**Background**

An electricity grid operator inspects long overhead lines from the air. Battery drones land too often to cover a useful stretch. The operator is tendering for a hybrid petrol-electric multirotor drone that carries its existing cameras. It needs 80 aircraft a year. This is a premium product: endurance and safe failure come before price, but tenders are still compared on cost.

**Goals**

- Carry a 3 kg payload for one hour, or a 1 kg camera for two hours.
- Generate 2400 W continuously on a 48 V supply.
- If the engine stops, keep power for three minutes to land.
- If one rotor stops, come down level.
- Let the crew stop all rotors from the ground station or at the aircraft, without relying on the autopilot.

**Constraints**

- Distance between opposite rotor axes: 1600 mm, to suit the operator's landing stands.
- Dry mass 15 kg. Take-off mass below the 25 kg legal limit.
- Existing cameras clamp to two parallel 12.7 mm round rails at 156 mm centres. They need 150 mm of free rail and 250 mm of height under it.
- For transport, the largest piece must fit a vehicle bay of 900 x 900 x 700 mm. Anything removed must not go back in a wrong place.
- Touch down at 0.5 m/s on hard ground without damage. On grass, everything but the landing gear stays 60 mm clear of the ground.
- Fly in light rain and in air up to 40 °C.
- The maker is a small metalworking and plastics-moulding shop. It has no composite lay-up, so composites can only be bought as stock shapes. Volumes do not pay for hard moulding tools.

**Design reasoning**

**Lift, and the power to hold it**

I start with the rotors, because hover power decides whether the generator is large enough. With axes on an 800 mm radius, six rotors stand 800 mm apart. A 737 mm propeller then leaves 63 mm between tips. Eight rotors would stand 612 mm apart, and propellers of about 550 mm would give 1.9 m² of disc against 2.56 m². Four could have more disc than six, but if one stops, the others cannot hold the aircraft level. With six, the rotor opposite the dead one idles and four carry the weight. At 23 kg that is 23 × 9.81 / 4 = 56 N each, of 82 N available. Control of heading is largely given up.

I set 23 kg as the working limit, below the legal 25. Each rotor then lifts 37.6 N. Ideal power is 37.6 × √(37.6 / (2 × 1.225 × 0.427)) = 225 W, or 1.35 kW for six. At 57.5 % from bus to air, hover takes 2.35 kW against 2.4 kW generated. That is almost no reserve. At 50 % it would take 2.7 kW and drain the battery, so a rotor goes on a thrust stand first.

The motors are direct-drive outrunners, 1.8 N·m rated and 2.9 peak. With a propeller efficiency of 0.65, hover needs 225 / 0.65 / 262 rad/s = 1.3 N·m. Full thrust, at 3700 rpm, needs all of the 2.9. Six at 82 N give 2.2 times the weight.

**Arms that come off**

The body with its arms on does not fit the bay. Folding is the obvious answer, but an arm reaches 497 mm beyond its joint, and the joint is 448 mm above the ground. Folded down it hits the floor, and folded up it stands 945 mm high. Folded sideways it runs into the next joint, 357 mm away. So the arms unplug.

Each arm has a turned 6061 spigot with a 66 mm pilot, which enters a socket in the body. A collar with an M84 x 1.5 thread draws the faces together, and a connector for power and signal mates as they close. Full thrust puts 82 N × 0.4425 m = 36.3 N·m on the joint. The contact ring, 69.2 to 81.5 mm across, starts to open below 36.3 / 0.0175 = 2.1 kN of clamping. With PTFE grease (friction about 0.15), 30 N·m on the collar would give 2.2 kN, a thin margin. It is therefore drawn up to 45 N·m, for 3.3 kN. The clamping depends on the grease, so greasing is a service task. A set screw locks the collar.

A 5 mm key pin stands left of centre for anticlockwise rotors and right for clockwise ones, and the unused hole in each arm is blanked. An arm of the wrong hand does not go in. Arms of the same hand are alike and may swap places, so the gold that marks the nose is not on their collars but on two bands round the body's nose stubs.

Propellers are kept apart in the same way. Two 3 mm pins stand in each motor's bell, turned 15° one way for anticlockwise propellers and the other way for clockwise ones, and enter blind holes in the hub. Bells and hubs are drilled in a jig. With its screw holes over the threads, a propeller of the wrong hand, or one upside down, stands 6 mm off its seat. Its 20 mm screws, of which disc and hub take 15, then do not reach their threads. Turned until it drops over the pins, it has its screw holes 30° away from the threads.

**Where the load runs**

Without lay-up I cannot make a load-bearing carbon shell. Damp nylon at 1.5 mm is far too soft: at the arm's slim end the skin has about a fiftieth of the stiffness of the tube I choose. The skins are therefore fairings, and the load goes through a bought carbon tube, 35 x 31 mm, inside each arm. It bends 82 × 411³ / (3 × 110,000 × 28,300) = 0.6 mm. An aluminium tube of that size would add 0.56 kg over six arms and bend 1.6 times as much.

From the socket the load enters a truss rib of 7.94 mm 6061. Two M4 screws, 52 mm apart, join them. The thrust pulls on the lower one with 82 × 466 / 52 = 735 N and presses the faces together at the upper one. Six ribs meet a 1.9 mm deck above and a 1.21 mm 7075 floor below, which tie them across the body.

**Engine below, fuel above**

The 35 cc two-stroke, with the generator on its crank, measures 199 mm from plug cap to top face. The body has 100 mm between floor and deck. Putting the engine inside would double that height and bring its heat in with the fuel. I hang it under the belly, cylinder down, in a 7075 cradle on four rubber mounts. A servo on the crankcase moves the throttle to hold the bus voltage.

The main tank, 3.2 litres in nylon, sits between the ribs at the centre, so burning its fuel hardly shifts the balance. Its sump passes through the floor, and every hose joint lies outside the body. A 1.4 litre tank hangs from the rails at the nose, opposite a payload at the tail. Emptying it moves the centre of gravity by about 1.04 × 292 / 22 = 14 mm, which the rotors must trim.

The floor alone would not keep an engine fire from the fuel. A 0.4 mm stainless sheet therefore lies on the cradle, between engine and sump, and another stands on the rear posts of the nose tank's cage, since the engine's fan blows toward that tank. The hoses that pass them wear fire sleeve. How long all this holds off a fire is to be tested.

**Rails and legs**

The rails are 7075 tube, 12.7 x 1.2 mm, clamped at four hangers. A payload at the very tail, in a 7 g landing, puts 103 N × 181 mm on each rail: 163 MPa, about a third of yield.

Two bent hoops of 12.7 x 1.6 mm tube carry two skids 620 mm apart. One brace ties the skids. Without it the hoops would spread and yield in a 7 g landing: 395 N × 214 mm at each clamp makes about 610 MPa.

**How it is made at 80 a year**

Body shell, arms and tanks are rotomoulded, since sheet-metal tools are affordable at this volume and hollow shapes come out in one piece. That asks for even walls, round corners, and closed ends that are cut off afterwards. The hatch is vacuum-formed. Plates are laser-cut, lock parts and saddles are turned or milled, and none of them needs a tool of its own. Engine, generator, motors, controllers, propellers, batteries and avionics are bought.

**Wiring and stopping**

Six motors at 32 A draw 192 A. The generator gives 50 and the battery 142, through a 150 A breaker. On battery alone, full thrust would overload the breaker, so after an engine failure the flight controller holds the motors to 140 A in all, still 2.6 times the 2350 / 44.4 = 53 A of hover. Leads run inside the spars to a distribution board on the deck.

All six rotor signals pass a gate on that board which takes no commands from the autopilot. The radio receiver, a hand-held radio stop or a switch under the belly shuts it. The switch also grounds the magneto, but it lies about 1 m inside the propellers' edge, out of safe reach while they turn. Crew at the aircraft therefore carry the hand-held stop, which has a receiver of its own on the deck. That receiver shuts the gate on command only, because the aircraft flies out of its reach. Both receivers draw their 5 V straight from the board, because a dead flight controller would otherwise silence them.

**Assembly and service**

The landing gear goes together first. Sockets and ribs go into the shell and the floor under it, then the main tank is lowered through the hatch opening, and the body is screwed to the gear plate. The deck follows with its electronics, then the batteries. The generator set and nose tank are clamped to the rails, which slide in from the nose as one unit and are held by eight M3 screws. Arms, hatch and propellers come last. For service, three latches open the hatch, six collars free the arms, and, with leads, hoses and the eight screws undone, the rails come down 25 mm and slide out at the nose with the engine on them.

**Check against the brief**

Two changes asked for here, the stiffer arm root at the end and the lower mass or stronger generator for 40 °C, are not in the model below yet and hold up its release.

- Payload 3 kg: met by the rails' strength; balance to be tested. In the middle of the free rail it moves the centre of gravity by 3 × 295 / 23 = 38 mm, which the rotors must trim. Dry mass plus payload leaves 1.67 kg of fuel at 23 kg.
- Endurance: to be tested. At 0.65 kg/kWh of electricity, 1.67 kg lasts 1.1 hours, and full tanks (3.4 kg) with a 1 kg camera last 2.2.
- 2400 W at 48 V: to be tested. The generator is rated for it, and the engine's 3.1 kW leaves 23 % for losses in generator and rectifier, or 16 % at 40 °C.
- Engine stopped: to be tested. 178 Wh / 2.35 kW is 4.5 minutes to empty.
- One rotor stopped: to be tested. The four that carry the weight need 2.9 × 56 / 82 = 2.0 N·m each, above their rated 1.8, so the test must show that they bear it for the whole descent.
- Independent stop: met in the wiring; the reach of both radio links is to be tested. The radio receiver shuts the gate from the ground and the hand-held stop shuts it at the aircraft, and neither takes commands or power from the autopilot. The bus stays live until the engine stops and the breaker is opened.
- 1600 mm: met.
- Dry mass 15 kg: missed, at about 18.3 kg (17.38 plus 0.95 for leads, hoses, fire sleeve, glue and paint). The metal frame and locks are the price of having no lay-up. Every gram more takes fuel from the 3 kg hour, which at 40 °C burns 0.65 × 2.45 = 1.59 kg of the 1.67, so a stiffer arm root that adds more than 0.08 kg in all would lose it. Can the operator accept more than 15?
- Take-off below 25 kg: met, at 23.
- Rails: met, with 181 mm free at the tail and 321 mm below.
- Vehicle bay: met, at 784 x 746 x 604 mm with the arms off.
- Refitting: met. The key pins keep out an arm of the wrong hand, and the pins in the bells a propeller of the wrong hand. Arms of the same hand are alike, and the gold that marks the nose stays on the body.
- Touchdown: to be tested. I estimate 7 g at 0.5 m/s, with the skids yielding near 10 g.
- Grass: 79 mm under the plug cap and 71 under a 250 mm camera, met at rest; to be tested on landing.
- Light rain: to be tested. The arm joints have O-rings and the body drains at the nose, but the motors are open.
- 40 °C: missed at 23 kg, where hover takes 2.35 × √(313 / 288) = 2.45 kW; the battery can add 50 W until fuel burns off. This stays open until the dry mass is down by 23 × (1 − (2.40 / 2.45)^(2/3)) = 0.3 kg or the generator gives 2.45 kW. The engine still gives 3.1 × 288 / 313 = 2.85 kW there, where one of 2.8 kW would give 2.58 and leave only 7 % for losses. Tank, engine and the control box, over which the stainless sheet closes the cradle's windows, are to be tested.
- Cost: not costed. Parts and labour have to be priced at 80 a year before the tender.

One weak spot remains. I estimate 1.9 mm of rise at a motor under full thrust. With 0.62 kg at the tip that puts the arm's vertical mode near 42 Hz, which is also the rotor speed in hover at full mass. Propellers are balanced and the flight controller is notched there, which eases the shaking but does not move the mode. It must lie clear of hover and above 3700 / 60 × √(56 / 82 × 313 / 288) = 53 Hz, the speed of four rotors carrying the weight at 40 °C, and that is missed. The rise may be 1.9 × (42 / 53)² = 1.2 mm at most, so the arm's root, which gives 1.3 of the 1.9 mm, must give less than 0.6. How much of it comes from socket, screws and rib has to be worked out, and the root stiffened there until a tap test finds the mode high enough.

design.py (build123d, millimetres) builds the pieces and their assembly, and ends with product, the parts list, where each made piece names the folder of its shop programs. Its other words: bodies: what moves as one, the first standing still; joins: how the copies of a body hold; joints: a tree, each at 0 in the pose drawn; loops: pins that close a linkage; cables: drawn only; order: each copy with the way it comes from, and how far; show: about six seconds of the product at work; yearly: how many are made in a year; spec: the ratings, loads, sizes and flows of such a product; drives: what moves each axis; tools: tool points with their payload; balances: it walks, flies, swims or balances. Part 1 of 4:

FILE: design.py
"""Hybrid gasoline-electric hexacopter. The nose is toward -y, the air filter toward -x."""

import math
from functools import cache

from build123d import *


LOW = (Align.CENTER, Align.CENTER, Align.MIN)
HIGH = (Align.CENTER, Align.CENTER, Align.MAX)
SIDES = (-1, 1)
CLEAR_M3, CLEAR_M4, CLEAR_M5 = 3.4, 4.5, 5.5
THIN, LIGHT, MEDIUM, THICK, HEAVY, SLAB = 1.21, 1.52, 1.9, 3.04, 4.76, 7.94  # stock sheets
EDGE, LEAD_IN, WASHER_M4 = 0.4, 0.8, 0.8
SHEET_EDGE = 0.3  # chamfer on the two plates under the belly
FIREWALL_T = 0.4  # stainless sheet between engine and fuel

# ---- body
WHEELBASE, ARMS = 1600, 6
SKIN = 1.5
BELLY_Z, BELLY_R, BODY_EDGE = 378, 233, 6
FLANK = [(249, 406), (256, 450), (248, 490), (231, 520), (214, 538)]  # radius, height
HATCH_R, HATCH_Z, TOP_Z = 190, 555, 604  # crown of the dome
DOME_R = (HATCH_R**2 + (TOP_Z - HATCH_Z) ** 2) / (2 * (TOP_Z - HATCH_Z))
DOME_Z = TOP_Z - DOME_R
HATCH_T = 1.85
GASKET_T, GASKET_FREE, GASKET_R = 3.6, 5, (164, 172)  # squeezed 28 %
SEAT_R = DOME_R - HATCH_T - GASKET_T
HATCH_OPENING, FLOOR_OPENING, FLOOR_D = 320, 400, 450
LATCHES, LATCH_FROM, LATCH_DOWN, KEEPER_LEAN = 3, 30, 22, 27.3  # count, first angle, distance down the flank, angle from the crown
LATCH_BASE, LATCH_SHEET, LATCH_PIVOT, LATCH_TAIL, LATCH_RIVETS = (34, 10), 1, (13, 6.2), -23, [(0, s * 11) for s in SIDES]
BAIL_PIVOT, BAIL_W, BAIL_WIRE = (8, 4.6), 16, 2
KEEPER, KEEPER_HOOK_X, KEEPER_RIVETS, RIVET_D = (14, 18), -7, [(2, s * 5) for s in SIDES], 3
ARM_Z, STUB_BLEND, STUB_WASTE = 448, 14, 10
NOTCH_W, NOTCH_H, NOTCH_R = 12.7, 6, 231  # drain at the nose
NOSE_BAND_X, NOSE_BAND_W, NOSE_BAND_T = -20, 12, 0.2  # gold tape round the two stubs at the nose, from the middle of the collar
HARD_POINT_R, HARD_POINT_W, HARD_POINT_PITCH = 213, 14, 30
RIVET_HEAD, RIVET_NUT_HOLE = 0.8, 5
AERIAL_SWEEP, AERIAL_W, AERIAL_T, AERIAL_ANGLES = 22, 8, 0.8, (270, 90, 330, 150)  # two for control, two for telemetry

# ---- arm lock: sizes along the arm count from the middle of the collar
COLLAR_R, COLLAR_D, COLLAR_W, COLLAR_BEVELS = 357, 92, 13, (1, 1.5)
ROOT_D, ROOT_SCREW_X, ROOT_SCREWS = 76, 26, 6
LOCK_THREAD, LOCK_PITCH, LOCK_TURNS, LOCK_RELIEF, RELIEF_D = 84, 1.5, 5, 2.5, 84.6
LIP_X, LIP_BORE, FACE_X, FLANGE_D = 3.5, 77, 0.5, 81.5  # the flange's rim grows in knurling, and the collar's thread passes over it
GLUE_GAP = 0.5  # takes up the scatter of the moulded wall; bonded in a jig, screws tightened once cured
SLEEVE_D, SLEEVE_X, SLEEVE_BORE = ROOT_D - 2 * (SKIN + GLUE_GAP), 32, 63
PILOT_D, PILOT_PLAY, PILOT_X, PILOT_BORE = 66, 0.06, -18, 62
WEB_X, WEB_SLOT, WEB_SLOT_Z = (-23.5, -19), (54, 14), -5  # floor of the socket
SPIGOT_RIM, SPIGOT_BOSS, SPIGOT_KEEL, SPIGOT_PAD_R, SPIGOT_CORNER = 1.5, 39, 3, 6, 3.3
SEAL_CORD, SEAL_SEAT_D, SEAL_SEAT_W = 1.5, 68.4, 2
# The key finds its hole 15.5 before home and is parallel in it from 11.5; the plug and the collar's thread meet at 7.
# It stands left for anticlockwise rotors and right for clockwise ones, and the arm's other hole is blanked
KEY_Y, KEY_Z, KEY_D, KEY_L, KEY_TAPER, KEY_PLAY = 15, -19, 5, 35, 4, 0.1
CATCH_X, CATCH_L = 1.8, 5  # its point bites into the knurled rim of the spigot's flange
SPANNER_HOLES, SPANNER_D, SPANNER_DEPTH, SPANNER_X = 4, 5, 2.5, -2  # the knurled collar is drawn up to 45 N m with a pin spanner
PLUG_Z, PLUG_W, PLUG_H, PLUG_PIN, PLUG_SCREW_Y, PLUG_EAR_T, PLUG_CUPS = 10, 24, 10, 8, 21, 1.5, 6
PLUG_BODY, PLUG_ENGAGED, PLUG_END_PLAY, PLUG_FLOAT = 7, 7, 1.5, 0.5

# ---- frame inside the body: six ribs between deck and floor carry the arms' moments across
RIB_T, RIB_CHORD, RIB_STRUT, RIB_CORNER, RIB_SCREW_Z = SLAB, 8, 5, 2.5, 26
RIB_TOE, RIB_POST, RIB_BAY, RIB_LUG, RIB_KNEE = 90, 123, 184, 221, (248, 414)  # radii; the knee with its height
RIB_TIP, RIB_END, RIB_TAPPED, RIB_DRILLED = COLLAR_R + WEB_X[0], 14, 10.5, 12
GEAR_SCREW_R, FOOT_SCREW_R, DECK_SCREW_R = 162, (140, 175), (134, 150)
BEAM_W, BEAM_TOP = 12, BELLY_Z + SKIN + HEAVY
DECK_Z, DECK_T, DECK_R = ARM_Z + RIB_SCREW_Z + RIB_CHORD / 2, MEDIUM, 160
DECK_TOP = DECK_Z + DECK_T
DECK_WINDOWS = [(0, 0, 90, 76), (0, -74, 70, 46), *((s * 90, t * 27, 40, 36) for s in SIDES for t in SIDES)]  # x, y, width, length

# ---- arm and pod
ARM_ROWS = [(0, ROOT_D / 2, -ROOT_D / 2, ROOT_D / 2, 2), (42, ROOT_D / 2, -ROOT_D / 2, ROOT_D / 2, 2), (58, 37, -35, 38, 2), (90, 33, -20, 38, 2.2),
            (140, 28, -12, 38, 2.4), (200, 24, -5, 38, 2.6), (260, 22.5, -3, 38, 2.7), (420, 22, -3, 39, 2.7)]  # x, half width, bottom, top, fullness
POD_X, POD_Z, POD_SLANT = WHEELBASE / 2 - COLLAR_R, 24, 5
POD_D, POD_END_D, POD_H, POD_BLEND = 108, 103, 60, 5
POD_MOUTH = 97  # leaves the bell room when the nylon skin grows along the spar with damp and heat
POD = Pos(POD_X, 0, POD_Z)
POD_FLOOR = Pos(0, 0, -POD_H / 2) * Rot(0, -POD_SLANT, 0)  # the underside rises outward
POD_WINDOW, POD_WINDOW_R, POD_SCREWS = (42, 76), 10, (58, 48)
VENT_D, VENT_W, VENT_SLOTS = 90, 4, [(18, 0, 56, 90), (0, 33, 24, 0)]  # slots: x, y, length, angle
ESC, ESC_PITCH = (30, 56, 15), 44
SPAR_D, SPAR_BORE, SPAR_L, SPAR_Z, BOND = 35, 31, 392, 16.2, 0.1
SADDLE, SADDLE_TOP, SADDLE_LEG, SADDLE_WALL, SADDLE_NOSE = (36, 15), 3, 1.5, 2, 19  # channel under the motor: width and depth
SADDLE_PLUG, SADDLE_BORE, SADDLE_HOLE, SADDLE_PORT, SADDLE_PORT_Z, SADDLE_CORNER = 24, 28, 20, 14, -4, 5
SHEET_BEND_R, MOTOR_Z = 4, 3
SADDLE_X, SADDLE_SEAT = LIP_X + SPAR_L - POD_X, POD_Z + MOTOR_Z - SPAR_Z
MOTOR_D, MOTOR_H, MOTOR_PCD, MOTOR_SEAT = 87, 29, 36, 35  # 8110 outrunner
MOTOR_SLOTS, MOTOR_BEARINGS = 36, (3, 18)
PROP_D, HUB_D, HUB_T, HUB_PCD, HUB_PILOT = 737, 36, 12, 23, 10
BLADE_ROWS = [(12, 26, 9, 0), (32, 29, 9, 6), (60, 45, 7, 19), (90, 62, 6, 22), (125, 68, 5, 17), (180, 62, 4, 12),
              (240, 51, 3.2, 9), (300, 38, 2.4, 7), (345, 26, 1.8, 6), (PROP_D / 2, 13, 1.2, 6)]  # radius, chord, thickness, angle for a pitch of 241
DISC_D, DISC_T = 32, THICK
# Two pins in each bell stand turned one way for anticlockwise propellers and the other way for clockwise ones; bells and hubs are drilled in a jig
HAND_ANGLE, HAND_PIN_L, HAND_HOLE_D, HAND_HOLE_DEPTH = 15, 12, 3.3, 6.5
PROP_ANGLES = (96, 88, 104, 102, 38, 90)

# ---- clamps for 12.7 tube, shared by hoops, rails, cradle and cage
TUBE_D, TUBE_WALL, RAIL_WALL = 12.7, 1.6, 1.2
CLAMP_L, CLAMP_W, CLAMP_H, CLAMP_PITCH, CLAMP_GAP, CLAMP_R = 34, 12, 9, 24, 0.3, 3
CLAMP_BACK = CLAMP_GAP + CLAMP_H
CLAMP_TAPPED, CLAMP_DRILLED = 8, 9.5
FOOT_H = 16

# ---- landing gear
FLOOR_Z = BELLY_Z - THIN
GEAR_SPACER, GEAR_PLATE_X, GEAR_PLATE_Y, GEAR_BAR, GEAR_LAND = 10, 150, (-147, 193), 12, 8
GEAR_PLATE_Z = FLOOR_Z - GEAR_SPACER - THICK
HOOP_Z, HOOP_Y, HOOP_CLAMP_X = GEAR_PLATE_Z - CLAMP_BACK, (-105, 175), 90
TRACK, SPLAY, BEND_R = 620, 27, 51
SLEEVE_OD = 30
SKID_Z = SLEEVE_OD / 2
SKID_TAIL, SKID_KNEE, SKID_TIP, SKID_RISE = 290, -262, 44, 22
BRACE_Y, BRACE_D = 35, 9.525
TEE_D, TEE_L, TEE_FLOOR, TEE_PIN_X, TEE_PLAY, TEE_BLEND = 25, 34, 9, 22, 0.1, 7
LEG_TEE_W, BRACE_TEE_W, PIN_D, LEG_PIN_L, BRACE_PIN_L = 18, 15, 3, 18, 14
LEG_L = (HOOP_Z - SKID_Z) / math.cos(math.radians(SPLAY))
HOOP_CORNER_X = TRACK / 2 - LEG_L * math.sin(math.radians(SPLAY))
BEND_RUN = BEND_R * math.tan(math.radians(90 - SPLAY) / 2)
BRACE_L = TRACK - 2 * TEE_FLOOR
MID_SLEEVE_L = BRACE_Y - HOOP_Y[0] - (LEG_TEE_W + BRACE_TEE_W) / 2
TAIL_SLEEVE_L = SKID_TAIL - HOOP_Y[1] - LEG_TEE_W / 2

# ---- rails
RAIL_X, RAIL_Y, HANGER_Y, PILLAR_L = 78, (-384, 390), 198, 40
RAIL_Z = FLOOR_Z - PILLAR_L - CLAMP_BACK
RAIL_PIN_Y, RAIL_PIN_L = HANGER_Y - (CLAMP_W + PIN_D) / 2 - 0.3, 20  # stops against the hangers
CAP_D, TAIL_CAP_D, CAP_L, CAP_TIGHT = 20, 16, 10, 0.7

# ---- inside the body
TANK_D, TANK_DISH, TANK_CROWN, TANK_LIFT, TANK_EDGE, TANK_WALL, SUMP_DROP, SUMP_SEAT = 236, 7, 9, 5, 8, 2, 10, 8  # dish and crown in degrees
TANK_APEX, TANK_APEX_R, SUMP_TUBE_GAP = 40, 480, 5  # the roof is domed to bear the suction that lifts fuel from the auxiliary tank
NECK_D, NECK_CROWN, NECK_SEAT, NECK_BLEND, NECK_HOLE = 34, 7, 12, 2, 40
SUMP_PORTS, SUMP_NIPPLES = 8, (8, -26, -7.5)  # radius of the ports; pitch, tip and height of the nipples
PAD, PAD_R, PAD_SQUEEZE = (20, 8, 6), 100, 1
DECK_PAD, DECK_PAD_SQUEEZE = (10, 16, 12), 1.5
BATTERY, BATTERY_Y, BATTERY_PLAY, STRAP_X, STRAP_W, STRAP_T = (140, 45, 42), 85, 3, 28, 20, 1.2
DECK_PILLAR_D, DECK_PILLAR_L, STOP_SLEEVE_D = 8, 80, 16
BATTERY_STOPS = [(s * ((BATTERY[0] + DECK_PILLAR_D) / 2 + BATTERY_PLAY), BATTERY_Y) for s in SIDES]
BOARD, BOARD_T, BOARD_HOLES, BOARD_SPACER, STUD_HOLE = (130, 96), 2, (110, 42), 6, 3
BOARD_Z = DECK_TOP + BOARD_SPACER
ARM_OUTLETS = [(55, 0, 90), (30, 39, 0), (-30, 39, 0), (-55, 0, 90), (-52, -39, 0), (52, -39, 0)]  # x, y, angle
SIGNAL_OUTLETS = [(44, 0, 90), (30, 28, 0), (-30, 28, 0), (-44, 0, 90), (-42, -28, 0), (42, -28, 0)]
CONTROLLER_OUTLET, BACKUP_OUTLET, RADIO_OUTLET, STOP_INLET, OUTLET_PITCH = (-4, -40, 0), (21.7, -40, 0), (33.2, -40, 0), (-29, -40, 0), 7.2
BUS_TERMINALS, BUS_TERMINAL_H = [(s * 11, 37, 0) for s in SIDES], 13.5  # minus, plus
TERMINAL_PINS, TERMINAL_PITCH, TERMINAL_HOLE = 5, 2.54, 1.5  # press-fit, five by five
TRAY, TRAY_Z = (122, 54), BOARD_Z + BOARD_T + PILLAR_L
CONTROLLER, DAMPING_T = (95, 45, 17), 3
GNSS_AT, RADIO_AT, RECEIVER_AT = (0, -110), (66, -78), (-62, -80)
STOP_RECEIVER_AT, STOP_RECEIVER, CREW_INLET = (30, -118), (32, 22, 9), (9, -40, 0)  # for the hand-held stop
SENSOR_AT, SENSOR, SENSOR_BORE = (12, 122), (26, 10, 28), 12
GROMMET_AT, GROMMET_HOLE, GROMMET_BORE = (45, -168), 25, 19
SWITCH_AT, FUELLER_AT, FUELLER_HOLE, FUELLER_H, FUELLER_NIPPLES = (172, -50), (-30, -178), 10.4, 22, (18, 5, 16)  # nipples: reach, two depths
BREAKER_AT, BREAKER, BREAKER_FLANGE, BREAKER_PITCH, BREAKER_FACE, BREAKER_STUDS = (0, 152), (48, 48, 28), (74, 48, 4), 62, 36, (24, 12)  # studs: pitch, length
BREAKER_SCREWS = [(BREAKER_AT[0] + s * BREAKER_PITCH / 2, BREAKER_AT[1]) for s in SIDES]
FLOOR_VENTS, FLOOR_VENT = [(s * x, 60) for s in SIDES for x in (162, 172, 182)], (4, 50)

# ---- generator set
CRANK_Z, BORE_Y = 225, 22
CRADLE_Y, MOUNT_D, MOUNT_H, MOUNT_PLATE = (-85, 130), 15, 15, 1.5
STIRRUP_H, STIRRUP_WINDOW, STIRRUP_SILL = 38, (17, 23), 4
MOUNT_Z = RAIL_Z - CLAMP_GAP - STIRRUP_H + STIRRUP_SILL
CRADLE_Z, CRADLE_BAR, CRADLE_DECK = MOUNT_Z + MOUNT_H, 13, (-68, 62)
ENGINE_SPACER, ENGINE_BOLTS = 30, [(s * 27, BORE_Y + t * 27) for s in SIDES for t in SIDES]
ENGINE_TOP, CASE_W = CRADLE_Z - ENGINE_SPACER - CRANK_Z, 70
BOX, BOX_AT, BOX_PITCH = (108, 48, 32), (-8, -42), (96, 36)
CRADLE_WINDOWS = [(BOX_AT[0], -48, 76, 20), (0, 34, 36, 32), *((s * 60, 28, 22, 44) for s in SIDES), (60, -40, 22, 38)]  # x, y, width, length
STROKE, ROD_L, BORE_D = 28, 52, 40  # 35 cc
CRANK_BEARINGS, CRANK_SEALS = (BORE_Y - 22, BORE_Y + 14), (BORE_Y - 29, BORE_Y + 29)
ROTOR_SEAT, ROTOR_FLAT = (12, 20), 5
FLANGE_Y, GENERATOR_D, GENERATOR_FRONT, STATOR_PCD = -20, 96, -62, 34
INTAKE_Z, FILTER_D, FILTER_X = -47, 72, (-112, -182)
EXHAUST_AT, EXHAUST_LEAN = (58, 44, -78), 25  # blows down and outboard, clear of the payload
THROTTLE_X, SERVO_AT, LEVER, LEVER_Y, THROTTLE_SWING = -62, (-68, 238), 14, -2.8, 37.5
LINK_L = math.hypot(SERVO_AT[0] - THROTTLE_X, SERVO_AT[1] - CRANK_Z - INTAKE_Z)
LINK_LEAN = math.degrees(math.atan2(SERVO_AT[0] - THROTTLE_X, SERVO_AT[1] - CRANK_Z - INTAKE_Z))
LINK_T, LINK_PLAY, LINK_BALL = 4, 0.2, 5.4
SERVO, SERVO_AXIS, SERVO_EARS, SERVO_EAR_T, SERVO_HOLES, SERVO_UP, SERVO_HORN_Z = (40.4, 20, 36.7), 10.1, 54.5, 2.5, (49.5, 10), 10, 16.6
SERVO_Y = LEVER_Y + SERVO_HORN_Z
SERVO_MID_Z = SERVO_AT[1] - SERVO_AXIS + SERVO[0] / 2
BRACKET_W, BRACKET_FOOT, BRACKET_END, BRACKET_HOLE, BRACKET_PITCH, BRACKET_TAPPED = 66, 24, 16, 16, 22, 9  # screwed to the crankcase's side

# ---- auxiliary tank and its cage
CAGE_Y, POST_D, POST_L = (-372, -212), 7.938, 118
POST_TAPPED, POST_DRILLED, POST_STUD = 10, 13, 16
CAGE_MID = sum(CAGE_Y) / 2
CAGE_Z = RAIL_Z - CLAMP_GAP - FOOT_H - POST_L - THICK
CAGE_BAR, CAGE_MOUNT = 12, 54
SHIELD_H, SHIELD_PITCH = 116, 80  # stainless sheet on the rear posts
POST_CROSS = [(POST_L + s * SHIELD_PITCH) / 2 for s in SIDES]
AUX, AUX_R, AUX_NECK_H = (124, 144, 94), 24, 14
AUX_TRAY_Z = CAGE_Z + THICK + MOUNT_H
AUX_Z = AUX_TRAY_Z + LIGHT
AUX_RIB_Y, AUX_RIB_W, AUX_RIB_H, AUX_STRAP_Y, AUX_STRAP_W = (-40, 0, 40), 14, 3, 24, 10
AUX_PANEL, AUX_PANEL_H = (72, 42), 3


def square(a, b):
    """The four corners of a rectangle about the origin."""
    return [(s * a / 2, t * b / 2) for t in SIDES for s in SIDES]


def polar(r, count, start=0):
    return [(r * math.cos(math.radians(start + 360 * k / count)), r * math.sin(math.radians(start + 360 * k / count))) for k in range(count)]


def dome(radius, r):
    """The point of a sphere about the dome's centre that lies r from the axis."""
    return (r, DOME_Z + math.sqrt(radius**2 - r**2))


def profile(points, plane=Plane.XZ):
    with BuildSketch(plane) as sketch:
        Polygon(*points, align=None)
    return sketch.sketch


def disc(d, start, end, plane=Plane.XY):
    """A round bar between two heights over a plane."""
    return Solid.make_cylinder(d / 2, abs(end - start), plane.offset(min(start, end)))


ALONG_Y = Plane(origin=(0, 0, 0), x_dir=(1, 0, 0), z_dir=(0, 1, 0))
ALONG = Rot(0, 90, 0)  # lays a turned piece along the arm
FLIP = Rot(180, 0, 0)
CATCH = Rot(0, 0, 180 / SPANNER_HOLES) * Pos(COLLAR_D / 2, 0, CATCH_X) * ALONG
SPAR_AT, PLUG_AT = (-SPAR_Z, 0), (-PLUG_Z, 0)  # on socket and spigot, whose -x is up
KEY_HOLES, PLUG_SCREWS, RIB_SCREWS = [(-KEY_Z, s * KEY_Y) for s in (1, -1)], [(-PLUG_Z, s * PLUG_SCREW_Y) for s in SIDES], polar(RIB_SCREW_Z, 2)
ARM_AT = [Rot(0, 0, 360 * k / ARMS) * Pos(COLLAR_R, 0, ARM_Z) for k in range(ARMS)]
SPOKES = [Rot(0, 0, 360 * k / ARMS) for k in range(ARMS)]
LATCH_TURNS = [Rot(0, 0, LATCH_FROM + 360 * k / LATCHES) for k in range(LATCHES)]
HARD_POINTS = [Rot(0, 0, 30 + 60 * k) * Pos(HARD_POINT_R, 0, 0) * Rot(0, 0, 90) for k in range(ARMS)]
SIDE_POINTS = (0, 2, 3, 5)  # at nose and tail the cross beams take their place
FLOOR_SCREWS = [tuple((place * Pos(s * HARD_POINT_PITCH / 2, 0)).position)[:2] for place in HARD_POINTS for s in SIDES]
HANGERS = square(2 * RAIL_X, 2 * HANGER_Y)
HANGER_SCREWS = [(x + s * CLAMP_PITCH / 2, y) for x, y in HANGERS for s in SIDES]
BEAM_SCREWS = [(x, y) for x, y in polar(HARD_POINT_R, ARMS) if abs(y) > 1]
# the gear plate hangs from four ribs, at each by the two holes nearest its hoop
GEAR_SCREWS = [(x, y) for near, end in zip(FOOT_SCREW_R, SIDES) for r in (near, GEAR_SCREW_R) for x, y in polar(r, ARMS) if end * y > 1]
FOOT_SCREWS = [point for r in (GEAR_SCREW_R, *FOOT_SCREW_R) for point in polar(r, ARMS) if point not in GEAR_SCREWS]
DECK_SCREWS = [point for r in DECK_SCREW_R for point in polar(r, ARMS)]
BEAM_HOLES = sorted(point for point in FLOOR_SCREWS + HANGER_SCREWS + BEAM_SCREWS if point[1] > 0.8 * HARD_POINT_R)
HOOP_CLAMPS = [(s * HOOP_CLAMP_X, y) for y in HOOP_Y for s in SIDES]
HOOP_SCREWS = [(x, y + s * CLAMP_PITCH / 2) for x, y in HOOP_CLAMPS for s in SIDES]
STIRRUPS = [(s * RAIL_X, y) for y in CRADLE_Y for s in SIDES]
POSTS = [(s * RAIL_X, y) for y in CAGE_Y for s in SIDES]
BOX_SCREWS = [(BOX_AT[0] + x, BOX_AT[1] + y) for x, y in square(*BOX_PITCH)]
BRACKET_HOLES = [(-k * BRACKET_PITCH, BRACKET_HOLE) for k in range(2)]
SERVO_SCREWS = [(SERVO_AT[0] + x, SERVO_MID_Z + z) for x, z in square(SERVO_HOLES[1], SERVO_HOLES[0])]


def round_root(x, r):
    """Six places round an arm's root, x from the collar, with z pointing outward."""
    return [Pos(x, 0, 0) * Rot(90 + 360 * k / ROOT_SCREWS, 0, 0) * Pos(0, 0, r) for k in range(ROOT_SCREWS)]


# ================================================================ body

@cache
def flank():
    with BuildLine() as line:
        Spline((BELLY_R, BELLY_Z), *FLANK, dome(DOME_R, HATCH_R + 8))
    return line.edge()


def latch_seat():
    """Lies on the flank under the middle of a latch, with x pointing up the slope."""
    u = 1 - LATCH_DOWN / flank().length
    (r, z, _), (run, rise, _) = flank() @ u, flank() % u
    return Location(Plane(origin=(r, 0, z), x_dir=(run, 0, rise), z_dir=(rise, 0, -run)))


LATCH_SEAT, KEEPER_SEAT = latch_seat(), Pos(0, 0, DOME_Z) * Rot(0, KEEPER_LEAN, 0) * Pos(0, 0, DOME_R) * Rot(0, 0, 180)
LATCH_HOLES = [turn * LATCH_SEAT * Pos(x, y) for turn in LATCH_TURNS for x, y in LATCH_RIVETS]
KEEPER_HOLES = [turn * KEEPER_SEAT * Pos(x, y) for turn in LATCH_TURNS for x, y in KEEPER_RIVETS]


@cache
def body_outline():
    step, crown = dome(SEAT_R, HATCH_R + 1), dome(SEAT_R, 0)
    with BuildSketch() as outline:
        with BuildLine():
            add(flank())
            Line(flank() @ 1, step)
            RadiusArc(step, crown, -SEAT_R)
            Polyline(crown, (0, BELLY_Z), (BELLY_R, BELLY_Z))
        make_face()
        fillet(outline.vertices().filter_by(lambda v: v.X > 1), BODY_EDGE)
    return outline.sketch


@cache
def body_form(inset=0):
    """The body with its six stubs as it leaves the mould; with inset, the room inside."""
    stub_end = COLLAR_R - COLLAR_W / 2 + STUB_WASTE - inset
    with BuildPart() as form:
        with BuildSketch(Plane.XZ):
            add(body_outline())
            if inset:
                mirror(about=Plane.YZ)
                offset(amount=-inset)
                split(bisect_by=Plane.YZ)
        revolve(axis=Axis.Z)
        with BuildPart(mode=Mode.PRIVATE) as stub:
            Cylinder(ROOT_D / 2 - inset, stub_end - HATCH_R, align=LOW, rotation=(0, 90, 180))
            fillet(stub.edges().sort_by(Axis.X)[-1], BODY_EDGE - inset)
        with Locations((0, 0, ARM_Z)), PolarLocations(HATCH_R, ARMS):
            add(stub.part)
        roots = form.edges().filter_by(GeomType.BSPLINE).filter_by(lambda e: e.bounding_box().size.Y > 5 and e.bounding_box().size.Z < ROOT_D + 1)
        fillet(roots, STUB_BLEND + inset)
    return form.part


def make_body_shell():
    with BuildPart() as shell:
        add(body_form())
        add(body_form(SKIN), mode=Mode.SUBTRACT)
        with Locations((0, 0, ARM_Z)):
            Cylinder(HATCH_OPENING / 2, TOP_Z - ARM_Z, align=LOW, mode=Mode.SUBTRACT)
            with PolarLocations(COLLAR_R - COLLAR_W / 2 + STUB_WASTE, ARMS):
                Box(2 * STUB_WASTE, COLLAR_D, COLLAR_D, mode=Mode.SUBTRACT)
        with BuildSketch(Plane.XY.offset(BELLY_Z - 1)):
            Circle(FLOOR_OPENING / 2)
            with Locations(*FLOOR_SCREWS, *BEAM_SCREWS, *HANGER_SCREWS):
                Circle(CLEAR_M4 / 2)
        extrude(amount=SKIN + 2, mode=Mode.SUBTRACT)
        with BuildSketch(Plane.XY.offset(BELLY_Z - 1)):
            with Locations((0, -NOTCH_R - NOTCH_W)):
                SlotCenterToCenter(2 * NOTCH_W, NOTCH_W, rotation=90)
        extrude(amount=NOTCH_H + 1, mode=Mode.SUBTRACT)
        with Locations(*[arm * screw for arm in ARM_AT for screw in round_root(-ROOT_SCREW_X, ROOT_D / 2)]):
            Cylinder(CLEAR_M4 / 2, 4 * SKIN, mode=Mode.SUBTRACT)
        with Locations(*LATCH_HOLES):
            Cylinder(RIVET_D / 2, 4 * SKIN, mode=Mode.SUBTRACT)
    return shell.part


def dome_band(outer, inner, r_from, r_to):
    with BuildSketch(Plane.XZ) as band:
        with BuildLine():
            for radius in (outer, inner):
                RadiusArc(dome(radius, r_to), dome(radius, r_from), -radius)
            for r in (r_from, r_to):
                Line(dome(outer, r), dome(inner, r))
        make_face()
    return band.sketch


def make_hatch():
    with BuildPart() as hatch:
        revolve(dome_band(DOME_R, DOME_R - HATCH_T, 0, HATCH_R), Axis.Z)
        with Locations(*KEEPER_HOLES):
            Cylinder(RIVET_D / 2, 4 * HATCH_T, mode=Mode.SUBTRACT)
    return hatch.part


def make_hatch_gasket():
    with BuildPart() as gasket:
        revolve(dome_band(SEAT_R + GASKET_FREE, SEAT_R, *GASKET_R), Axis.Z)
    return gasket.part


def make_latch_base():
    (length, width), (x, z) = LATCH_BASE, LATCH_PIVOT
    with BuildPart() as base:
        with BuildSketch():
            RectangleRounded(length, width, 1)
            SlotCenterToCenter(2 * LATCH_RIVETS[1][1], 8, rotation=90)
            with Locations(*LATCH_RIVETS):
                Circle(RIVET_D / 2 + 0.1, mode=Mode.SUBTRACT)
        extrude(amount=LATCH_SHEET)
        with Locations((x + 1, 0, LATCH_SHEET)), GridLocations(0, width - LATCH_SHEET, 1, 2):
            Box(4, LATCH_SHEET, z + 1, align=LOW)
        add(disc(2.5, -width / 2 - 1.4, width / 2 + 1.4, ALONG_Y).moved(Pos(x + 1, 0, z)))
    return base.part


def make_latch_lever():
    """Drawn shut, with the bail's pivot past dead centre."""
    (x, z), half = LATCH_PIVOT, LATCH_BASE[1] / 2 + 0.2
    with BuildPart() as lever:
        with BuildSketch(Plane.XZ) as side:
            Polygon((x + 4, 2), (x + 4, z + 4.5), (LATCH_TAIL, z), (LATCH_TAIL, z - 2), (0, 2), align=None)
            fillet(side.vertices().group_by(Axis.X)[-1], 2)
            with Locations((x + 1, z)):
                Circle(2.6 / 2, mode=Mode.SUBTRACT)
            with Locations(BAIL_PIVOT):
                Circle(BAIL_WIRE / 2 + 0.05, mode=Mode.SUBTRACT)
        extrude(amount=half + LATCH_SHEET, both=True)
        extrude(profile([(x + 4, 0), (x + 4, z + 4.5 - LATCH_SHEET), (LATCH_TAIL, z - LATCH_SHEET), (LATCH_TAIL, 0)]), amount=half, both=True, mode=Mode.SUBTRACT)
    return lever.part


def make_latch_bail():
    """A wire loop from the lever to the keeper's hook."""
    hook = (LATCH_SEAT.inverse() * KEEPER_SEAT * Pos(KEEPER_HOOK_X + LATCH_SHEET + BAIL_WIRE / 2, 0, BAIL_PIVOT[1])).position
    pivot, across, inner = Vector(BAIL_PIVOT[0], 0, BAIL_PIVOT[1]), Vector(0, BAIL_W / 2 + 0.5, 0), Vector(0, LATCH_BASE[1] / 2 - 1, 0)
    with BuildPart() as bail:
        with BuildLine() as path:
            FilletPolyline(pivot - inner, pivot - across, hook - across, hook + across, pivot + across, pivot + inner, radius=BAIL_WIRE)
        with BuildSketch(Plane(origin=pivot - inner, z_dir=(0, -1, 0))):
            Circle(BAIL_WIRE / 2)
        sweep(path=path.wire())
    return bail.part


def make_latch_keeper():
    x, t, top = KEEPER_HOOK_X, LATCH_SHEET, BAIL_PIVOT[1] + BAIL_WIRE / 2
    with BuildPart() as keeper:
        with BuildSketch():
            RectangleRounded(*KEEPER, 2)
            with Locations(*KEEPER_RIVETS):
                Circle(RIVET_D / 2 + 0.1, mode=Mode.SUBTRACT)
        extrude(amount=t)
        extrude(profile([(x, 0), (x + t, 0), (x + t, top - 0.4), (x + t + 1.5, top + 1.1), (x + t + 0.8, top + 1.8), (x, top)]), amount=LATCH_BASE[1] / 2 - 0.5, both=True)
    return keeper.part


def make_aerial():
    """Stuck inside the skin at its widest, where it sees the ground past the floor's rim."""
    r, z = max(FLANK)
    with BuildPart() as strip:
        with BuildSketch(Plane.XZ.rotated((0, 0, -AERIAL_SWEEP / 2))):
            with Locations((r - SKIN - 0.1, z)):
                Rectangle(AERIAL_T, AERIAL_W, align=(Align.MAX, Align.CENTER))
        revolve(axis=Axis.Z, revolution_arc=AERIAL_SWEEP)
    return strip.part


def bar(start, end, width):
    """A strip with round ends between two points."""
    with BuildSketch() as strip:
        SlotCenterPoint((Vector(start) + Vector(end)) / 2, end, width)
    return strip.sketch


def rib_holes():
    """Each tapped hole of a rib as mouth, way in, and depths of thread and drill: for socket, cross beam, deck and floor."""
    blind, through = (RIB_TAPPED, RIB_DRILLED), (RIB_CHORD + 1.5, RIB_CHORD + 4)
    return [*(((RIB_TIP, ARM_Z + s * RIB_SCREW_Z), (-1, 0), *blind) for s in SIDES), ((HARD_POINT_R, BEAM_TOP), (0, 1), *blind),
            *(((r, DECK_Z), (0, -1), *through) for r in DECK_SCREW_R), *(((r, BELLY_Z), (0, 1), *through) for r in (GEAR_SCREW_R, *FOOT_SCREW_R))]


@cache
def rib_outline():
    """A truss from the socket's floor to deck and floor, with a toe under the main tank; x is the radius and y the height."""
    heel, low, under, knee = FLOOR_OPENING / 2 - 2, ARM_Z - RIB_SCREW_Z - RIB_CHORD / 2, PAD[2] - PAD_SQUEEZE, Vector(RIB_KNEE)
    post, node, head = RIB_POST + RIB_STRUT, knee + Vector(-1, RIB_CHORD), DECK_Z - RIB_CHORD / 2
    with BuildSketch() as truss:
        Polygon((RIB_TOE, BELLY_Z), (heel, BELLY_Z), (heel, BEAM_TOP), (RIB_LUG, BEAM_TOP), knee, (RIB_TIP - RIB_END, low), (RIB_TIP, low), (RIB_TIP, DECK_Z),
                (RIB_POST, DECK_Z), *[(r, BELLY_Z + tank_floor(r) - under) for r in (RIB_POST, RIB_TOE)], align=None)
        with BuildSketch(mode=Mode.PRIVATE) as windows:
            Polygon((post, BELLY_Z + RIB_CHORD), (RIB_BAY, BELLY_Z + RIB_CHORD), node, (RIB_TIP - RIB_END, low + RIB_CHORD),
                    (RIB_TIP + RIB_END, low + RIB_CHORD), (RIB_TIP + RIB_END, DECK_Z - RIB_CHORD), (post, DECK_Z - RIB_CHORD), align=None)
            for start, end in (((RIB_BAY, BELLY_Z), (RIB_BAY, DECK_Z)), (node, (RIB_BAY, head)), (node, (RIB_TIP - RIB_END, head))):
                add(bar(start, end, RIB_STRUT), mode=Mode.SUBTRACT)
            fillet(windows.vertices(), RIB_CORNER)
        add(windows.sketch, mode=Mode.SUBTRACT)
    return truss.sketch


def make_rib():
    with BuildPart() as rib:
        extrude(rib_outline(), amount=RIB_T)
        for mouth, inward, threaded, drilled in rib_holes():
            axis = Plane(origin=(*mouth, RIB_T / 2), z_dir=inward)
            add([disc(4, 0, threaded, axis), disc(3.3, 0, drilled, axis)], mode=Mode.SUBTRACT)
    return rib.part


def beam_hole(point):
    return STUD_HOLE if point in HANGER_SCREWS else CLEAR_M4 if point in BEAM_SCREWS else 4


def make_cross_beam():
    """Spans two ribs on the shell's rim, and carries the studs of two rail hangers."""
    with BuildPart() as beam:
        with BuildSketch():
            for start, end in zip(BEAM_HOLES, BEAM_HOLES[1:]):
                add(bar(start, end, BEAM_W))
            for point in BEAM_HOLES:
                with Locations(point):
                    Circle(beam_hole(point) / 2, mode=Mode.SUBTRACT)
        extrude(amount=HEAVY)
    return beam.part


def make_hard_point():
    with BuildPart() as pad:
        with BuildSketch():
            SlotCenterToCenter(HARD_POINT_PITCH, HARD_POINT_W)
            with GridLocations(HARD_POINT_PITCH, 0, 2, 1):
                Circle(4 / 2, mode=Mode.SUBTRACT)
        extrude(amount=HEAVY)
    return pad.part


def windows_of(face):
    """A plate's openings other than its round holes, which screws and fittings fill."""
    return [wire for wire in face.inner_wires() if len(wire.edges()) > 1]


def open_edges(plate):
    """The edges of a plate that a hand meets: rim and windows, on both faces."""
    return [edge for face in plate.faces().filter_by(Plane.XY) for wire in (face.outer_wire(), *windows_of(face)) for edge in wire.edges()]


def floor_outline():
    with BuildSketch() as outline:
        Circle(FLOOR_D / 2)
        for places, d in ((FLOOR_SCREWS + BEAM_SCREWS + FOOT_SCREWS + GEAR_SCREWS + BREAKER_SCREWS, CLEAR_M4), (HANGER_SCREWS, CLEAR_M3),
                          ([GROMMET_AT], GROMMET_HOLE), ([(0, 0)], NECK_HOLE), ([SWITCH_AT], 6.4), ([FUELLER_AT], FUELLER_HOLE), ([BREAKER_AT], BREAKER_FACE + 1)):
            with Locations(*places):
                Circle(d / 2, mode=Mode.SUBTRACT)
        with Locations(*FLOOR_VENTS):
            SlotOverall(FLOOR_VENT[1], FLOOR_VENT[0], rotation=90, mode=Mode.SUBTRACT)
    return outline.sketch


def make_floor():
    with BuildPart() as floor:
        extrude(floor_outline(), amount=THIN)
        chamfer(open_edges(floor), SHEET_EDGE)
    return floor.part


def make_deck():
    """Ties the six ribs together, holds the main tank down, and carries batteries and avionics; it is closed under the batteries."""
    with BuildPart() as deck:
        with BuildSketch() as plate:
            RegularPolygon(DECK_R, ARMS)
            fillet(plate.vertices(), 14)
            for places, d in (([*DECK_SCREWS, GNSS_AT, *BATTERY_STOPS], CLEAR_M4), (square(*BOARD_HOLES), STUD_HOLE)):
                with Locations(*places):
                    Circle(d / 2, mode=Mode.SUBTRACT)
            with Locations((0, BATTERY_Y)), GridLocations(2 * STRAP_X, BATTERY[1] + STRAP_T + 1, 2, 2):
                RectangleRounded(STRAP_W + 2, 4, 1, mode=Mode.SUBTRACT)
            for x, y, w, h in DECK_WINDOWS:
                with Locations((x, y)):
                    RectangleRounded(w, h, 8, mode=Mode.SUBTRACT)
        extrude(amount=DECK_T)
    return deck.part


def make_avionics_tray():
    with BuildPart() as tray:
        with BuildSketch():
            RectangleRounded(*TRAY, 6)
            with Locations(*square(*BOARD_HOLES)):
                Circle(CLEAR_M3 / 2, mode=Mode.SUBTRACT)
            RectangleRounded(TRAY[0] / 2, TRAY[1] / 2, 6, mode=Mode.SUBTRACT)
        extrude(amount=THIN)
    return tray.part


def make_distribution_board():
    with BuildPart() as board:
        with BuildSketch():
            Rectangle(*BOARD)
            with Locations(*square(*BOARD_HOLES)):
                Circle(3.2 / 2, mode=Mode.SUBTRACT)
            with Locations(*(place[:2] for place in BUS_TERMINALS)), GridLocations(TERMINAL_PITCH, TERMINAL_PITCH, TERMINAL_PINS, TERMINAL_PINS):
                Circle(TERMINAL_HOLE / 2, mode=Mode.SUBTRACT)
        extrude(amount=BOARD_T)
    return board.part


# ================================================================ tanks

def tank_floor(r):
    """Height of the main tank's dished underside over the belly."""
    return TANK_LIFT + (r - NECK_D / 2) * math.tan(math.radians(TANK_DISH))


def tank_roof(r):
    return DECK_Z - BELLY_Z - DECK_PAD[2] + DECK_PAD_SQUEEZE + (PAD_R - r) * math.tan(math.radians(TANK_CROWN))


@cache
def main_tank_form(inset=0):
    neck, rim, crown = NECK_D / 2, TANK_D / 2, -SUMP_DROP - NECK_CROWN
    corners = [((neck, crown), BODY_EDGE), ((neck, tank_floor(neck)), NECK_BLEND), ((rim, tank_floor(rim)), TANK_EDGE), ((rim, tank_roof(rim)), TANK_EDGE),
               ((TANK_APEX, tank_roof(TANK_APEX)), TANK_APEX_R)]
    with BuildSketch() as outline:
        Polygon((0, crown), *(point for point, _ in corners), (0, tank_roof(TANK_APEX)), align=None)
        for point, radius in corners:
            fillet(outline.vertices().sort_by_distance(point)[0], radius)
        if inset:
            mirror(about=Plane.YZ)
            offset(amount=-inset)
            split(bisect_by=Plane.YZ)
    with BuildPart() as form:
        with BuildSketch(Plane.XZ):
            add(outline.sketch)
        revolve(axis=Axis.Z)
    return form.part


def neck_form(height, inset):
    """A filler neck with the crown that is cut off it."""
    with BuildPart() as neck:
        add(disc(NECK_D - 2 * inset, -2 * TANK_WALL, height + NECK_CROWN - inset))
        fillet(neck.edges().sort_by(Axis.Z)[-1], BODY_EDGE - inset)
    return neck.part


def neck_root(form, inset):
    return form.edges().filter_by(GeomType.CIRCLE).filter_by(lambda e: e.is_closed and abs(e.radius - NECK_D / 2 + inset) < 0.01).sort_by(Axis.Z)[0]


def make_main_tank():
    """3.2 litres, in nylon, which petrol hardly permeates. Its only opening is the neck, which is its sump and stands outside under the floor"""
    with BuildPart() as tank:
        add(main_tank_form())
        add(main_tank_form(TANK_WALL), mode=Mode.SUBTRACT)
        split(bisect_by=Plane.XY.offset(-SUMP_DROP))
    return tank.part


@cache
def aux_tank_form(inset=0):
    width, length, height = AUX
    with BuildPart() as form:
        with Locations((0, 0, height / 2)):
            Box(width - 2 * inset, length - 2 * inset, height - 2 * inset)
        fillet(form.edges(), AUX_R - inset)
        for centres, size, normal in (([(0, y, height / 2) for y in AUX_RIB_Y], (width + 2 * AUX_RIB_H, AUX_RIB_W, height - 2 * AUX_R + 12), Axis.Y),
                                      ([(0, 0, height / 2)], (AUX_PANEL[0], length + 2 * AUX_PANEL_H, AUX_PANEL[1]), Axis.Y)):
            with BuildPart(mode=Mode.PRIVATE) as boss:
                Box(*(s - 2 * inset for s in size))
                fillet(boss.edges(), min(min(size) / 2 - 0.5, 10) - inset)
            with Locations(*centres):
                add(boss.part)
        add(neck_form(AUX_NECK_H, inset).moved(Pos(0, 0, height)))
        fillet(neck_root(form, inset), NECK_BLEND + inset)
    return form.part


def make_auxiliary_tank():  # 1.4 litres
    with BuildPart() as tank:
        add(aux_tank_form())
        add(aux_tank_form(TANK_WALL), mode=Mode.SUBTRACT)
        split(bisect_by=Plane.XY.offset(AUX[2] + AUX_NECK_H), keep=Keep.BOTTOM)
    return tank.part


def sponge_pad(size):
    with BuildPart() as pad:
        with BuildSketch():
            RectangleRounded(*size[:2], 2)
        extrude(amount=size[2])
    return pad.part


def make_tank_pad():
    return sponge_pad(PAD)


def make_deck_pad():
    return sponge_pad(DECK_PAD)


STOPPER_TUBES, STOPPER_TUBE_H = polar(8, 3, 270), 14  # to the bottom, to the top, to the top


def make_tank_stopper():
    """An expanding bung with three tubes; the feed tube runs on down to a felt pick-up."""
    with BuildPart() as stopper:
        add(disc(NECK_D - 2 * TANK_WALL + 0.4, -NECK_SEAT, 0))
        add(disc(NECK_D + 2, 0, 4))
        add(disc(6, 4, 6))  # head of the screw that expands it
        for (x, y), low in zip(STOPPER_TUBES, (-92, -20, -14)):
            with Locations((x, y)):
                add(disc(4, low, STOPPER_TUBE_H))
        with Locations(STOPPER_TUBES[0]):
            add(disc(12, -102, -86))
        with Locations(*STOPPER_TUBES):
            add(disc(3, -102, STOPPER_TUBE_H), mode=Mode.SUBTRACT)
    return stopper.part


def make_sump_stopper():
    """An expanding bung, pushed up into the neck's rim at z = 0: a felt filter on the feed, two tubes to the tank's roof, and a level probe."""
    (pitch, tip, low), top = SUMP_NIPPLES, SUMP_DROP + tank_roof(TANK_APEX) - TANK_WALL - SUMP_TUBE_GAP
    vent, probe, back, feed = polar(SUMP_PORTS, 4)
    with BuildPart() as stopper:
        add(disc(NECK_D - 2 * TANK_WALL + 0.4, 0, SUMP_SEAT))
        add(disc(NECK_D + 2, -4, 0))
        add(disc(NECK_D - 6, low - 3.5, -4))
        add(disc(6, low - 5.5, low - 3.5))  # head of the screw that expands it
        for point, d, height in ((vent, 4, top), (back, 4, top), (probe, 6, top), (feed, 12, 2 * SUMP_SEAT)):
            with Locations(point):
                add(disc(d, 0, height))
        for point, x, height in ((vent, pitch, top), (feed, 0, 2 * SUMP_SEAT), (back, -pitch, top)):
            with Locations((x, 0, low)):
                add(disc(4, tip, 0, ALONG_Y))
                add(disc(3, tip, point[1] + 2, ALONG_Y), mode=Mode.SUBTRACT)
            with Locations(point):
                add(disc(2.6, low, height), mode=Mode.SUBTRACT)
    return stopper.part


def make_tank_breather():
    """Sits on a stopper's tube, whose tip is z = 0."""
    with BuildPart() as breather:
        add(disc(9, -8, 12))
        fillet(breather.edges().sort_by(Axis.Z)[-1], 2)
        add(disc(3.6, -8, 0), mode=Mode.SUBTRACT)
        add(disc(2, 0, 12), mode=Mode.SUBTRACT)
    return breather.part


def make_tube_cap():
    with BuildPart() as cap:
        add(disc(7, -9, 2))
        fillet(cap.edges().sort_by(Axis.Z)[-1], 2)
        add(disc(3.4, -9, 0), mode=Mode.SUBTRACT)
    return cap.part


def make_cage_frame():
    side = CAGE_Y[1] - CAGE_Y[0]
    with BuildPart() as frame:
        with BuildSketch() as web:
            RectangleRounded(2 * RAIL_X + CAGE_BAR, side + CAGE_BAR, CAGE_BAR / 2)
            RectangleRounded(2 * CAGE_MOUNT - CAGE_BAR, side - CAGE_BAR, 6, mode=Mode.SUBTRACT)
            with GridLocations(RAIL_X + CAGE_MOUNT, 0, 2, 1):
                SlotOverall(side - CAGE_BAR, RAIL_X - CAGE_MOUNT - CAGE_BAR, rotation=90, mode=Mode.SUBTRACT)
            with Locations(*square(2 * RAIL_X, side), *square(2 * CAGE_MOUNT, 2 * CAGE_MOUNT)):
                Circle(CLEAR_M4 / 2, mode=Mode.SUBTRACT)
        extrude(amount=THICK)
    return frame.part


def make_tank_tray():
    with BuildPart() as tray:
        with BuildSketch():
            RectangleRounded(AUX[0], 2 * CAGE_MOUNT + MOUNT_D, 8)
            RectangleRounded(CAGE_MOUNT, CAGE_MOUNT + 10, 8, mode=Mode.SUBTRACT)
            with Locations(*square(2 * CAGE_MOUNT, 2 * CAGE_MOUNT)):
                Circle(CLEAR_M4 / 2, mode=Mode.SUBTRACT)
        extrude(amount=LIGHT)
    return tray.part


def make_tank_shield():
    """Stands between the engine and the auxiliary tank."""
    with BuildPart() as shield:
        with BuildSketch():
            RectangleRounded(2 * RAIL_X + CAGE_BAR, SHIELD_H, 6)
            with Locations(*square(2 * RAIL_X, SHIELD_PITCH)):
                Circle(CLEAR_M3 / 2, mode=Mode.SUBTRACT)
        extrude(amount=FIREWALL_T)
    return shield.part


def make_cage_post():
    with BuildPart() as post:
        Cylinder(POST_D / 2, POST_L, align=LOW)
        chamfer(post.edges().filter_by(GeomType.CIRCLE), EDGE)
        for end, way in ((0, 1), (POST_L, -1)):
            add(disc(4, end, end + way * POST_TAPPED), mode=Mode.SUBTRACT)
            add(disc(3.3, end, end + way * POST_DRILLED), mode=Mode.SUBTRACT)
        for z in POST_CROSS:
            add(disc(3, -POST_D, POST_D, ALONG_Y).moved(Pos(0, 0, z)), mode=Mode.SUBTRACT)
    return post.part


def strap(width, height, band, top_r, low_r):
    """A closed hook-and-loop strap round a block that stands on z = 0; its band lies along y."""
    with BuildPart() as loop:
        with BuildSketch(Plane.XZ) as ring:
            for grow, mode in ((STRAP_T, Mode.ADD), (0, Mode.SUBTRACT)):
                with BuildSketch(mode=Mode.PRIVATE) as side:
                    with Locations((0, height / 2)):
                        Rectangle(width + 2 * grow, height + 2 * grow)
                    fillet(side.vertices().group_by(Axis.Y)[-1], top_r + grow)
                    fillet(side.vertices().group_by(Axis.Y)[0], low_r + grow)
                add(side.sketch, mode=mode)
        extrude(amount=band / 2, both=True)
    return loop.part


def make_battery_strap():
    return strap(BATTERY[1], 2 * BATTERY[2] + DECK_T, STRAP_W, 3, 0.1)


def make_tank_strap():
    return strap(AUX[0], AUX[2] + LIGHT, AUX_STRAP_W, AUX_R, 0.1)


# ================================================================ arm lock

def root_holes(z):
    return [Rot(0, 0, 30 + 360 * k / ROOT_SCREWS) * Pos(SLEEVE_D / 2, 0, z) * Rot(0, 90, 0) for k in range(ROOT_SCREWS)]


def across_arm(size, at):
    """A slot that lies level across socket or spigot."""
    with BuildSketch() as slot:
        with Locations(at):
            SlotOverall(*size, rotation=90)
    return slot.sketch


PLUG_WINDOW = (PLUG_W + 2 * PLUG_FLOAT, PLUG_H + 2 * PLUG_FLOAT)

def make_arm_socket():
    """Its floor is screwed to the end of a rib, and carries key and connector."""
    back, (rear, front) = -COLLAR_W / 2, WEB_X
    with BuildPart() as socket:
        revolve(profile([(SEAL_SEAT_D / 2 + EDGE, FACE_X), (LOCK_THREAD / 2 - 1, FACE_X), (LOCK_THREAD / 2, FACE_X - 1), (LOCK_THREAD / 2, back), (SLEEVE_D / 2, back),
                         (SLEEVE_D / 2, LEAD_IN - SLEEVE_X), (SLEEVE_D / 2 - LEAD_IN, -SLEEVE_X), (SLEEVE_BORE / 2 + LEAD_IN, -SLEEVE_X), (SLEEVE_BORE / 2, LEAD_IN - SLEEVE_X),
                         (SLEEVE_BORE / 2, rear), (0, rear), (0, front), (PILOT_D / 2, front), (PILOT_D / 2, FACE_X - SEAL_SEAT_W - EDGE),
                         (PILOT_D / 2 + EDGE, FACE_X - SEAL_SEAT_W), (SEAL_SEAT_D / 2, FACE_X - SEAL_SEAT_W), (SEAL_SEAT_D / 2, FACE_X - EDGE)]), Axis.Z)
        with Locations(*root_holes(-ROOT_SCREW_X)):
            Cylinder(4 / 2, 12, mode=Mode.SUBTRACT)
        with BuildSketch(Plane.XY.offset(rear)):
            add([across_arm(PLUG_WINDOW, PLUG_AT), across_arm(WEB_SLOT, (-WEB_SLOT_Z, 0))])
            for places, d in ((RIB_SCREWS, CLEAR_M4), (KEY_HOLES, 4), (PLUG_SCREWS, 3)):
                with Locations(*places):
                    Circle(d / 2)
        extrude(amount=front - rear, mode=Mode.SUBTRACT)
    return socket.part


@cache
def spigot_pocket():
    """The two rooms between the sleeve's rim and the boss that holds the spar, with a keel under the boss and a pad under each screw."""
    with BuildSketch() as pocket:
        Circle(SLEEVE_D / 2 - SPIGOT_RIM)
        with Locations(SPAR_AT):
            Circle(SPIGOT_BOSS / 2, mode=Mode.SUBTRACT)
        Rectangle(SLEEVE_D, SPIGOT_KEEL, mode=Mode.SUBTRACT)
        with Locations(*polar(SLEEVE_BORE / 2 + SPIGOT_PAD_R, ROOT_SCREWS, -90)[:4]):
            Circle(SPIGOT_PAD_R, mode=Mode.SUBTRACT)
        fillet(pocket.vertices(), SPIGOT_CORNER)
    return pocket.sketch


def make_arm_spigot():
    pilot = (PILOT_D - PILOT_PLAY) / 2
    with BuildPart() as spigot:
        revolve(profile([(PILOT_BORE / 2, PILOT_X), (pilot - LEAD_IN / 2, PILOT_X), (pilot, PILOT_X + 2 * LEAD_IN), (pilot, FACE_X), (FLANGE_D / 2, FACE_X), (FLANGE_D / 2, LIP_X),
                         (SLEEVE_D / 2, LIP_X), (SLEEVE_D / 2, SLEEVE_X - EDGE), (SLEEVE_D / 2 - EDGE, SLEEVE_X), (0, SLEEVE_X), (0, FACE_X), (PILOT_BORE / 2, FACE_X)]), Axis.Z)
        with BuildSketch(Plane.XY.offset(LIP_X)):
            add(spigot_pocket())
            with Locations(SPAR_AT):
                Circle(SPAR_D / 2 + BOND)
        extrude(amount=SLEEVE_X, mode=Mode.SUBTRACT)
        with Locations((*SPAR_AT, SLEEVE_X)):
            Cone(SPAR_D / 2 + BOND, SPAR_D / 2 + BOND + EDGE, EDGE, align=HIGH, mode=Mode.SUBTRACT)
        with Locations(*root_holes(ROOT_SCREW_X)):
            Cylinder(4 / 2, 16, mode=Mode.SUBTRACT)
        with BuildSketch(Plane.XY.offset(FACE_X)):
            add(across_arm(PLUG_WINDOW, PLUG_AT))
            for places, d in ((KEY_HOLES, KEY_D + KEY_PLAY), (PLUG_SCREWS, 3)):
                with Locations(*places):
                    Circle(d / 2)
        extrude(amount=LIP_X - FACE_X, mode=Mode.SUBTRACT)
        with Locations((0, 0, FACE_X)), Locations(*KEY_HOLES):
            Cone((KEY_D + KEY_PLAY) / 2 + LEAD_IN, (KEY_D + KEY_PLAY) / 2, LEAD_IN, align=LOW, mode=Mode.SUBTRACT)
    return spigot.part


def make_collar():
    half, thread, outer, (front, back) = COLLAR_W / 2, LOCK_THREAD / 2, COLLAR_D / 2, COLLAR_BEVELS
    with BuildPart() as collar:
        revolve(profile([(thread + EDGE, -half), (outer - front, -half), (outer, front - half), (outer, half - back), (outer - back, half), (LIP_BORE / 2, half),
                         (LIP_BORE / 2, LIP_X), (RELIEF_D / 2, LIP_X), (RELIEF_D / 2, LIP_X - LOCK_RELIEF), (thread, LIP_X - LOCK_RELIEF), (thread, EDGE - half)]), Axis.Z)
        with Locations(CATCH):
            Cylinder(3 / 2, COLLAR_W, mode=Mode.SUBTRACT)
        with PolarLocations(outer, SPANNER_HOLES), Locations(Pos(0, 0, SPANNER_X) * ALONG):
            Cylinder(SPANNER_D / 2, 2 * SPANNER_DEPTH, mode=Mode.SUBTRACT)
    return collar.part


def keyed(width, height):
    """The outline of a plug, with two corners cut so that it mates one way only."""
    with BuildSketch() as outline:
        Rectangle(height, width)
        chamfer(outline.vertices().group_by(Axis.Y)[-1], height / 4)
    return outline.sketch


def connector_body(length):
    """Bears on z = 0 with its two ears; the solder cups lie behind."""
    with BuildPart() as body:
        extrude(across_arm((PLUG_W, PLUG_H), (0, 0)), amount=-PLUG_CUPS)
        with BuildSketch():
            SlotCenterToCenter(2 * PLUG_SCREW_Y, PLUG_H + 2, rotation=90)
            with GridLocations(0, 2 * PLUG_SCREW_Y, 1, 2):
                Circle(CLEAR_M3 / 2, mode=Mode.SUBTRACT)
        extrude(amount=PLUG_EAR_T)
        Box(PLUG_H, PLUG_W, length, align=LOW)
    return body.part


def make_connector_socket():
    """Floats on the rubber bushes in its ears, which are left out"""
    length = FACE_X - WEB_X[1] - PLUG_BODY - PLUG_END_PLAY
    with BuildPart() as socket:
        add(connector_body(length))
        extrude(keyed(PLUG_W - 3, PLUG_H - 2.6).moved(Pos(0, 0, length)), amount=-PLUG_ENGAGED - PLUG_END_PLAY, mode=Mode.SUBTRACT)
        chamfer(socket.faces().sort_by(Axis.Z)[-1].inner_wires()[0].edges(), LEAD_IN)
    return socket.part


def make_connector_plug():
    with BuildPart() as plug:
        add(connector_body(PLUG_BODY))
        extrude(keyed(PLUG_W - 3.4, PLUG_H - 3), amount=PLUG_BODY + PLUG_END_PLAY + PLUG_ENGAGED)
        chamfer(plug.faces().sort_by(Axis.Z)[-1].edges(), LEAD_IN)
    return plug.part


def make_seal():
    with BuildPart() as ring:
        Torus((PILOT_D + SEAL_CORD) / 2 - 0.15, SEAL_CORD / 2)
    return ring.part


# ================================================================ arm and rotor

def between(rows, x):
    """A row's sizes at x, on curves that pass through the rows and never overshoot them."""
    k = max([0, *(i for i, r in enumerate(rows[:-1]) if r[0] <= x)])
    rates = [[(v - u) / (b[0] - a[0]) for u, v in zip(a, b)] for a, b in zip(rows, rows[1:])]
    slopes = [rates[0], *([2 * p * q / (p + q) if p * q > 0 else 0 for p, q in zip(a, b)] for a, b in zip(rates, rates[1:])), rates[-1]]
    h = rows[k + 1][0] - rows[k][0]
    t = (x - rows[k][0]) / h
    return [(1 + 2 * t) * (1 - t) ** 2 * a + t * (1 - t) ** 2 * h * p + t * t * (3 - 2 * t) * b + t * t * (t - 1) * h * q
            for a, b, p, q in zip(rows[k], rows[k + 1], slopes[k], slopes[k + 1])][1:]


def arm_section(x, inset):
    half, low, high, full = between(ARM_ROWS, x)
    low += inset * math.hypot(1, between(ARM_ROWS, x + 0.5)[1] - between(ARM_ROWS, x - 0.5)[1])
    half, high, points = half - inset, high - inset, []
    for c, s in polar(1, 16):
        r = (abs(c) ** full + abs(s) ** full) ** (-1 / full)
        points.append(Vector(x, half * r * s, (high + low) / 2 - (high - low) / 2 * r * c))
    return Face(Wire([Edge.make_spline(points, periodic=True, parameters=list(range(17)))]))
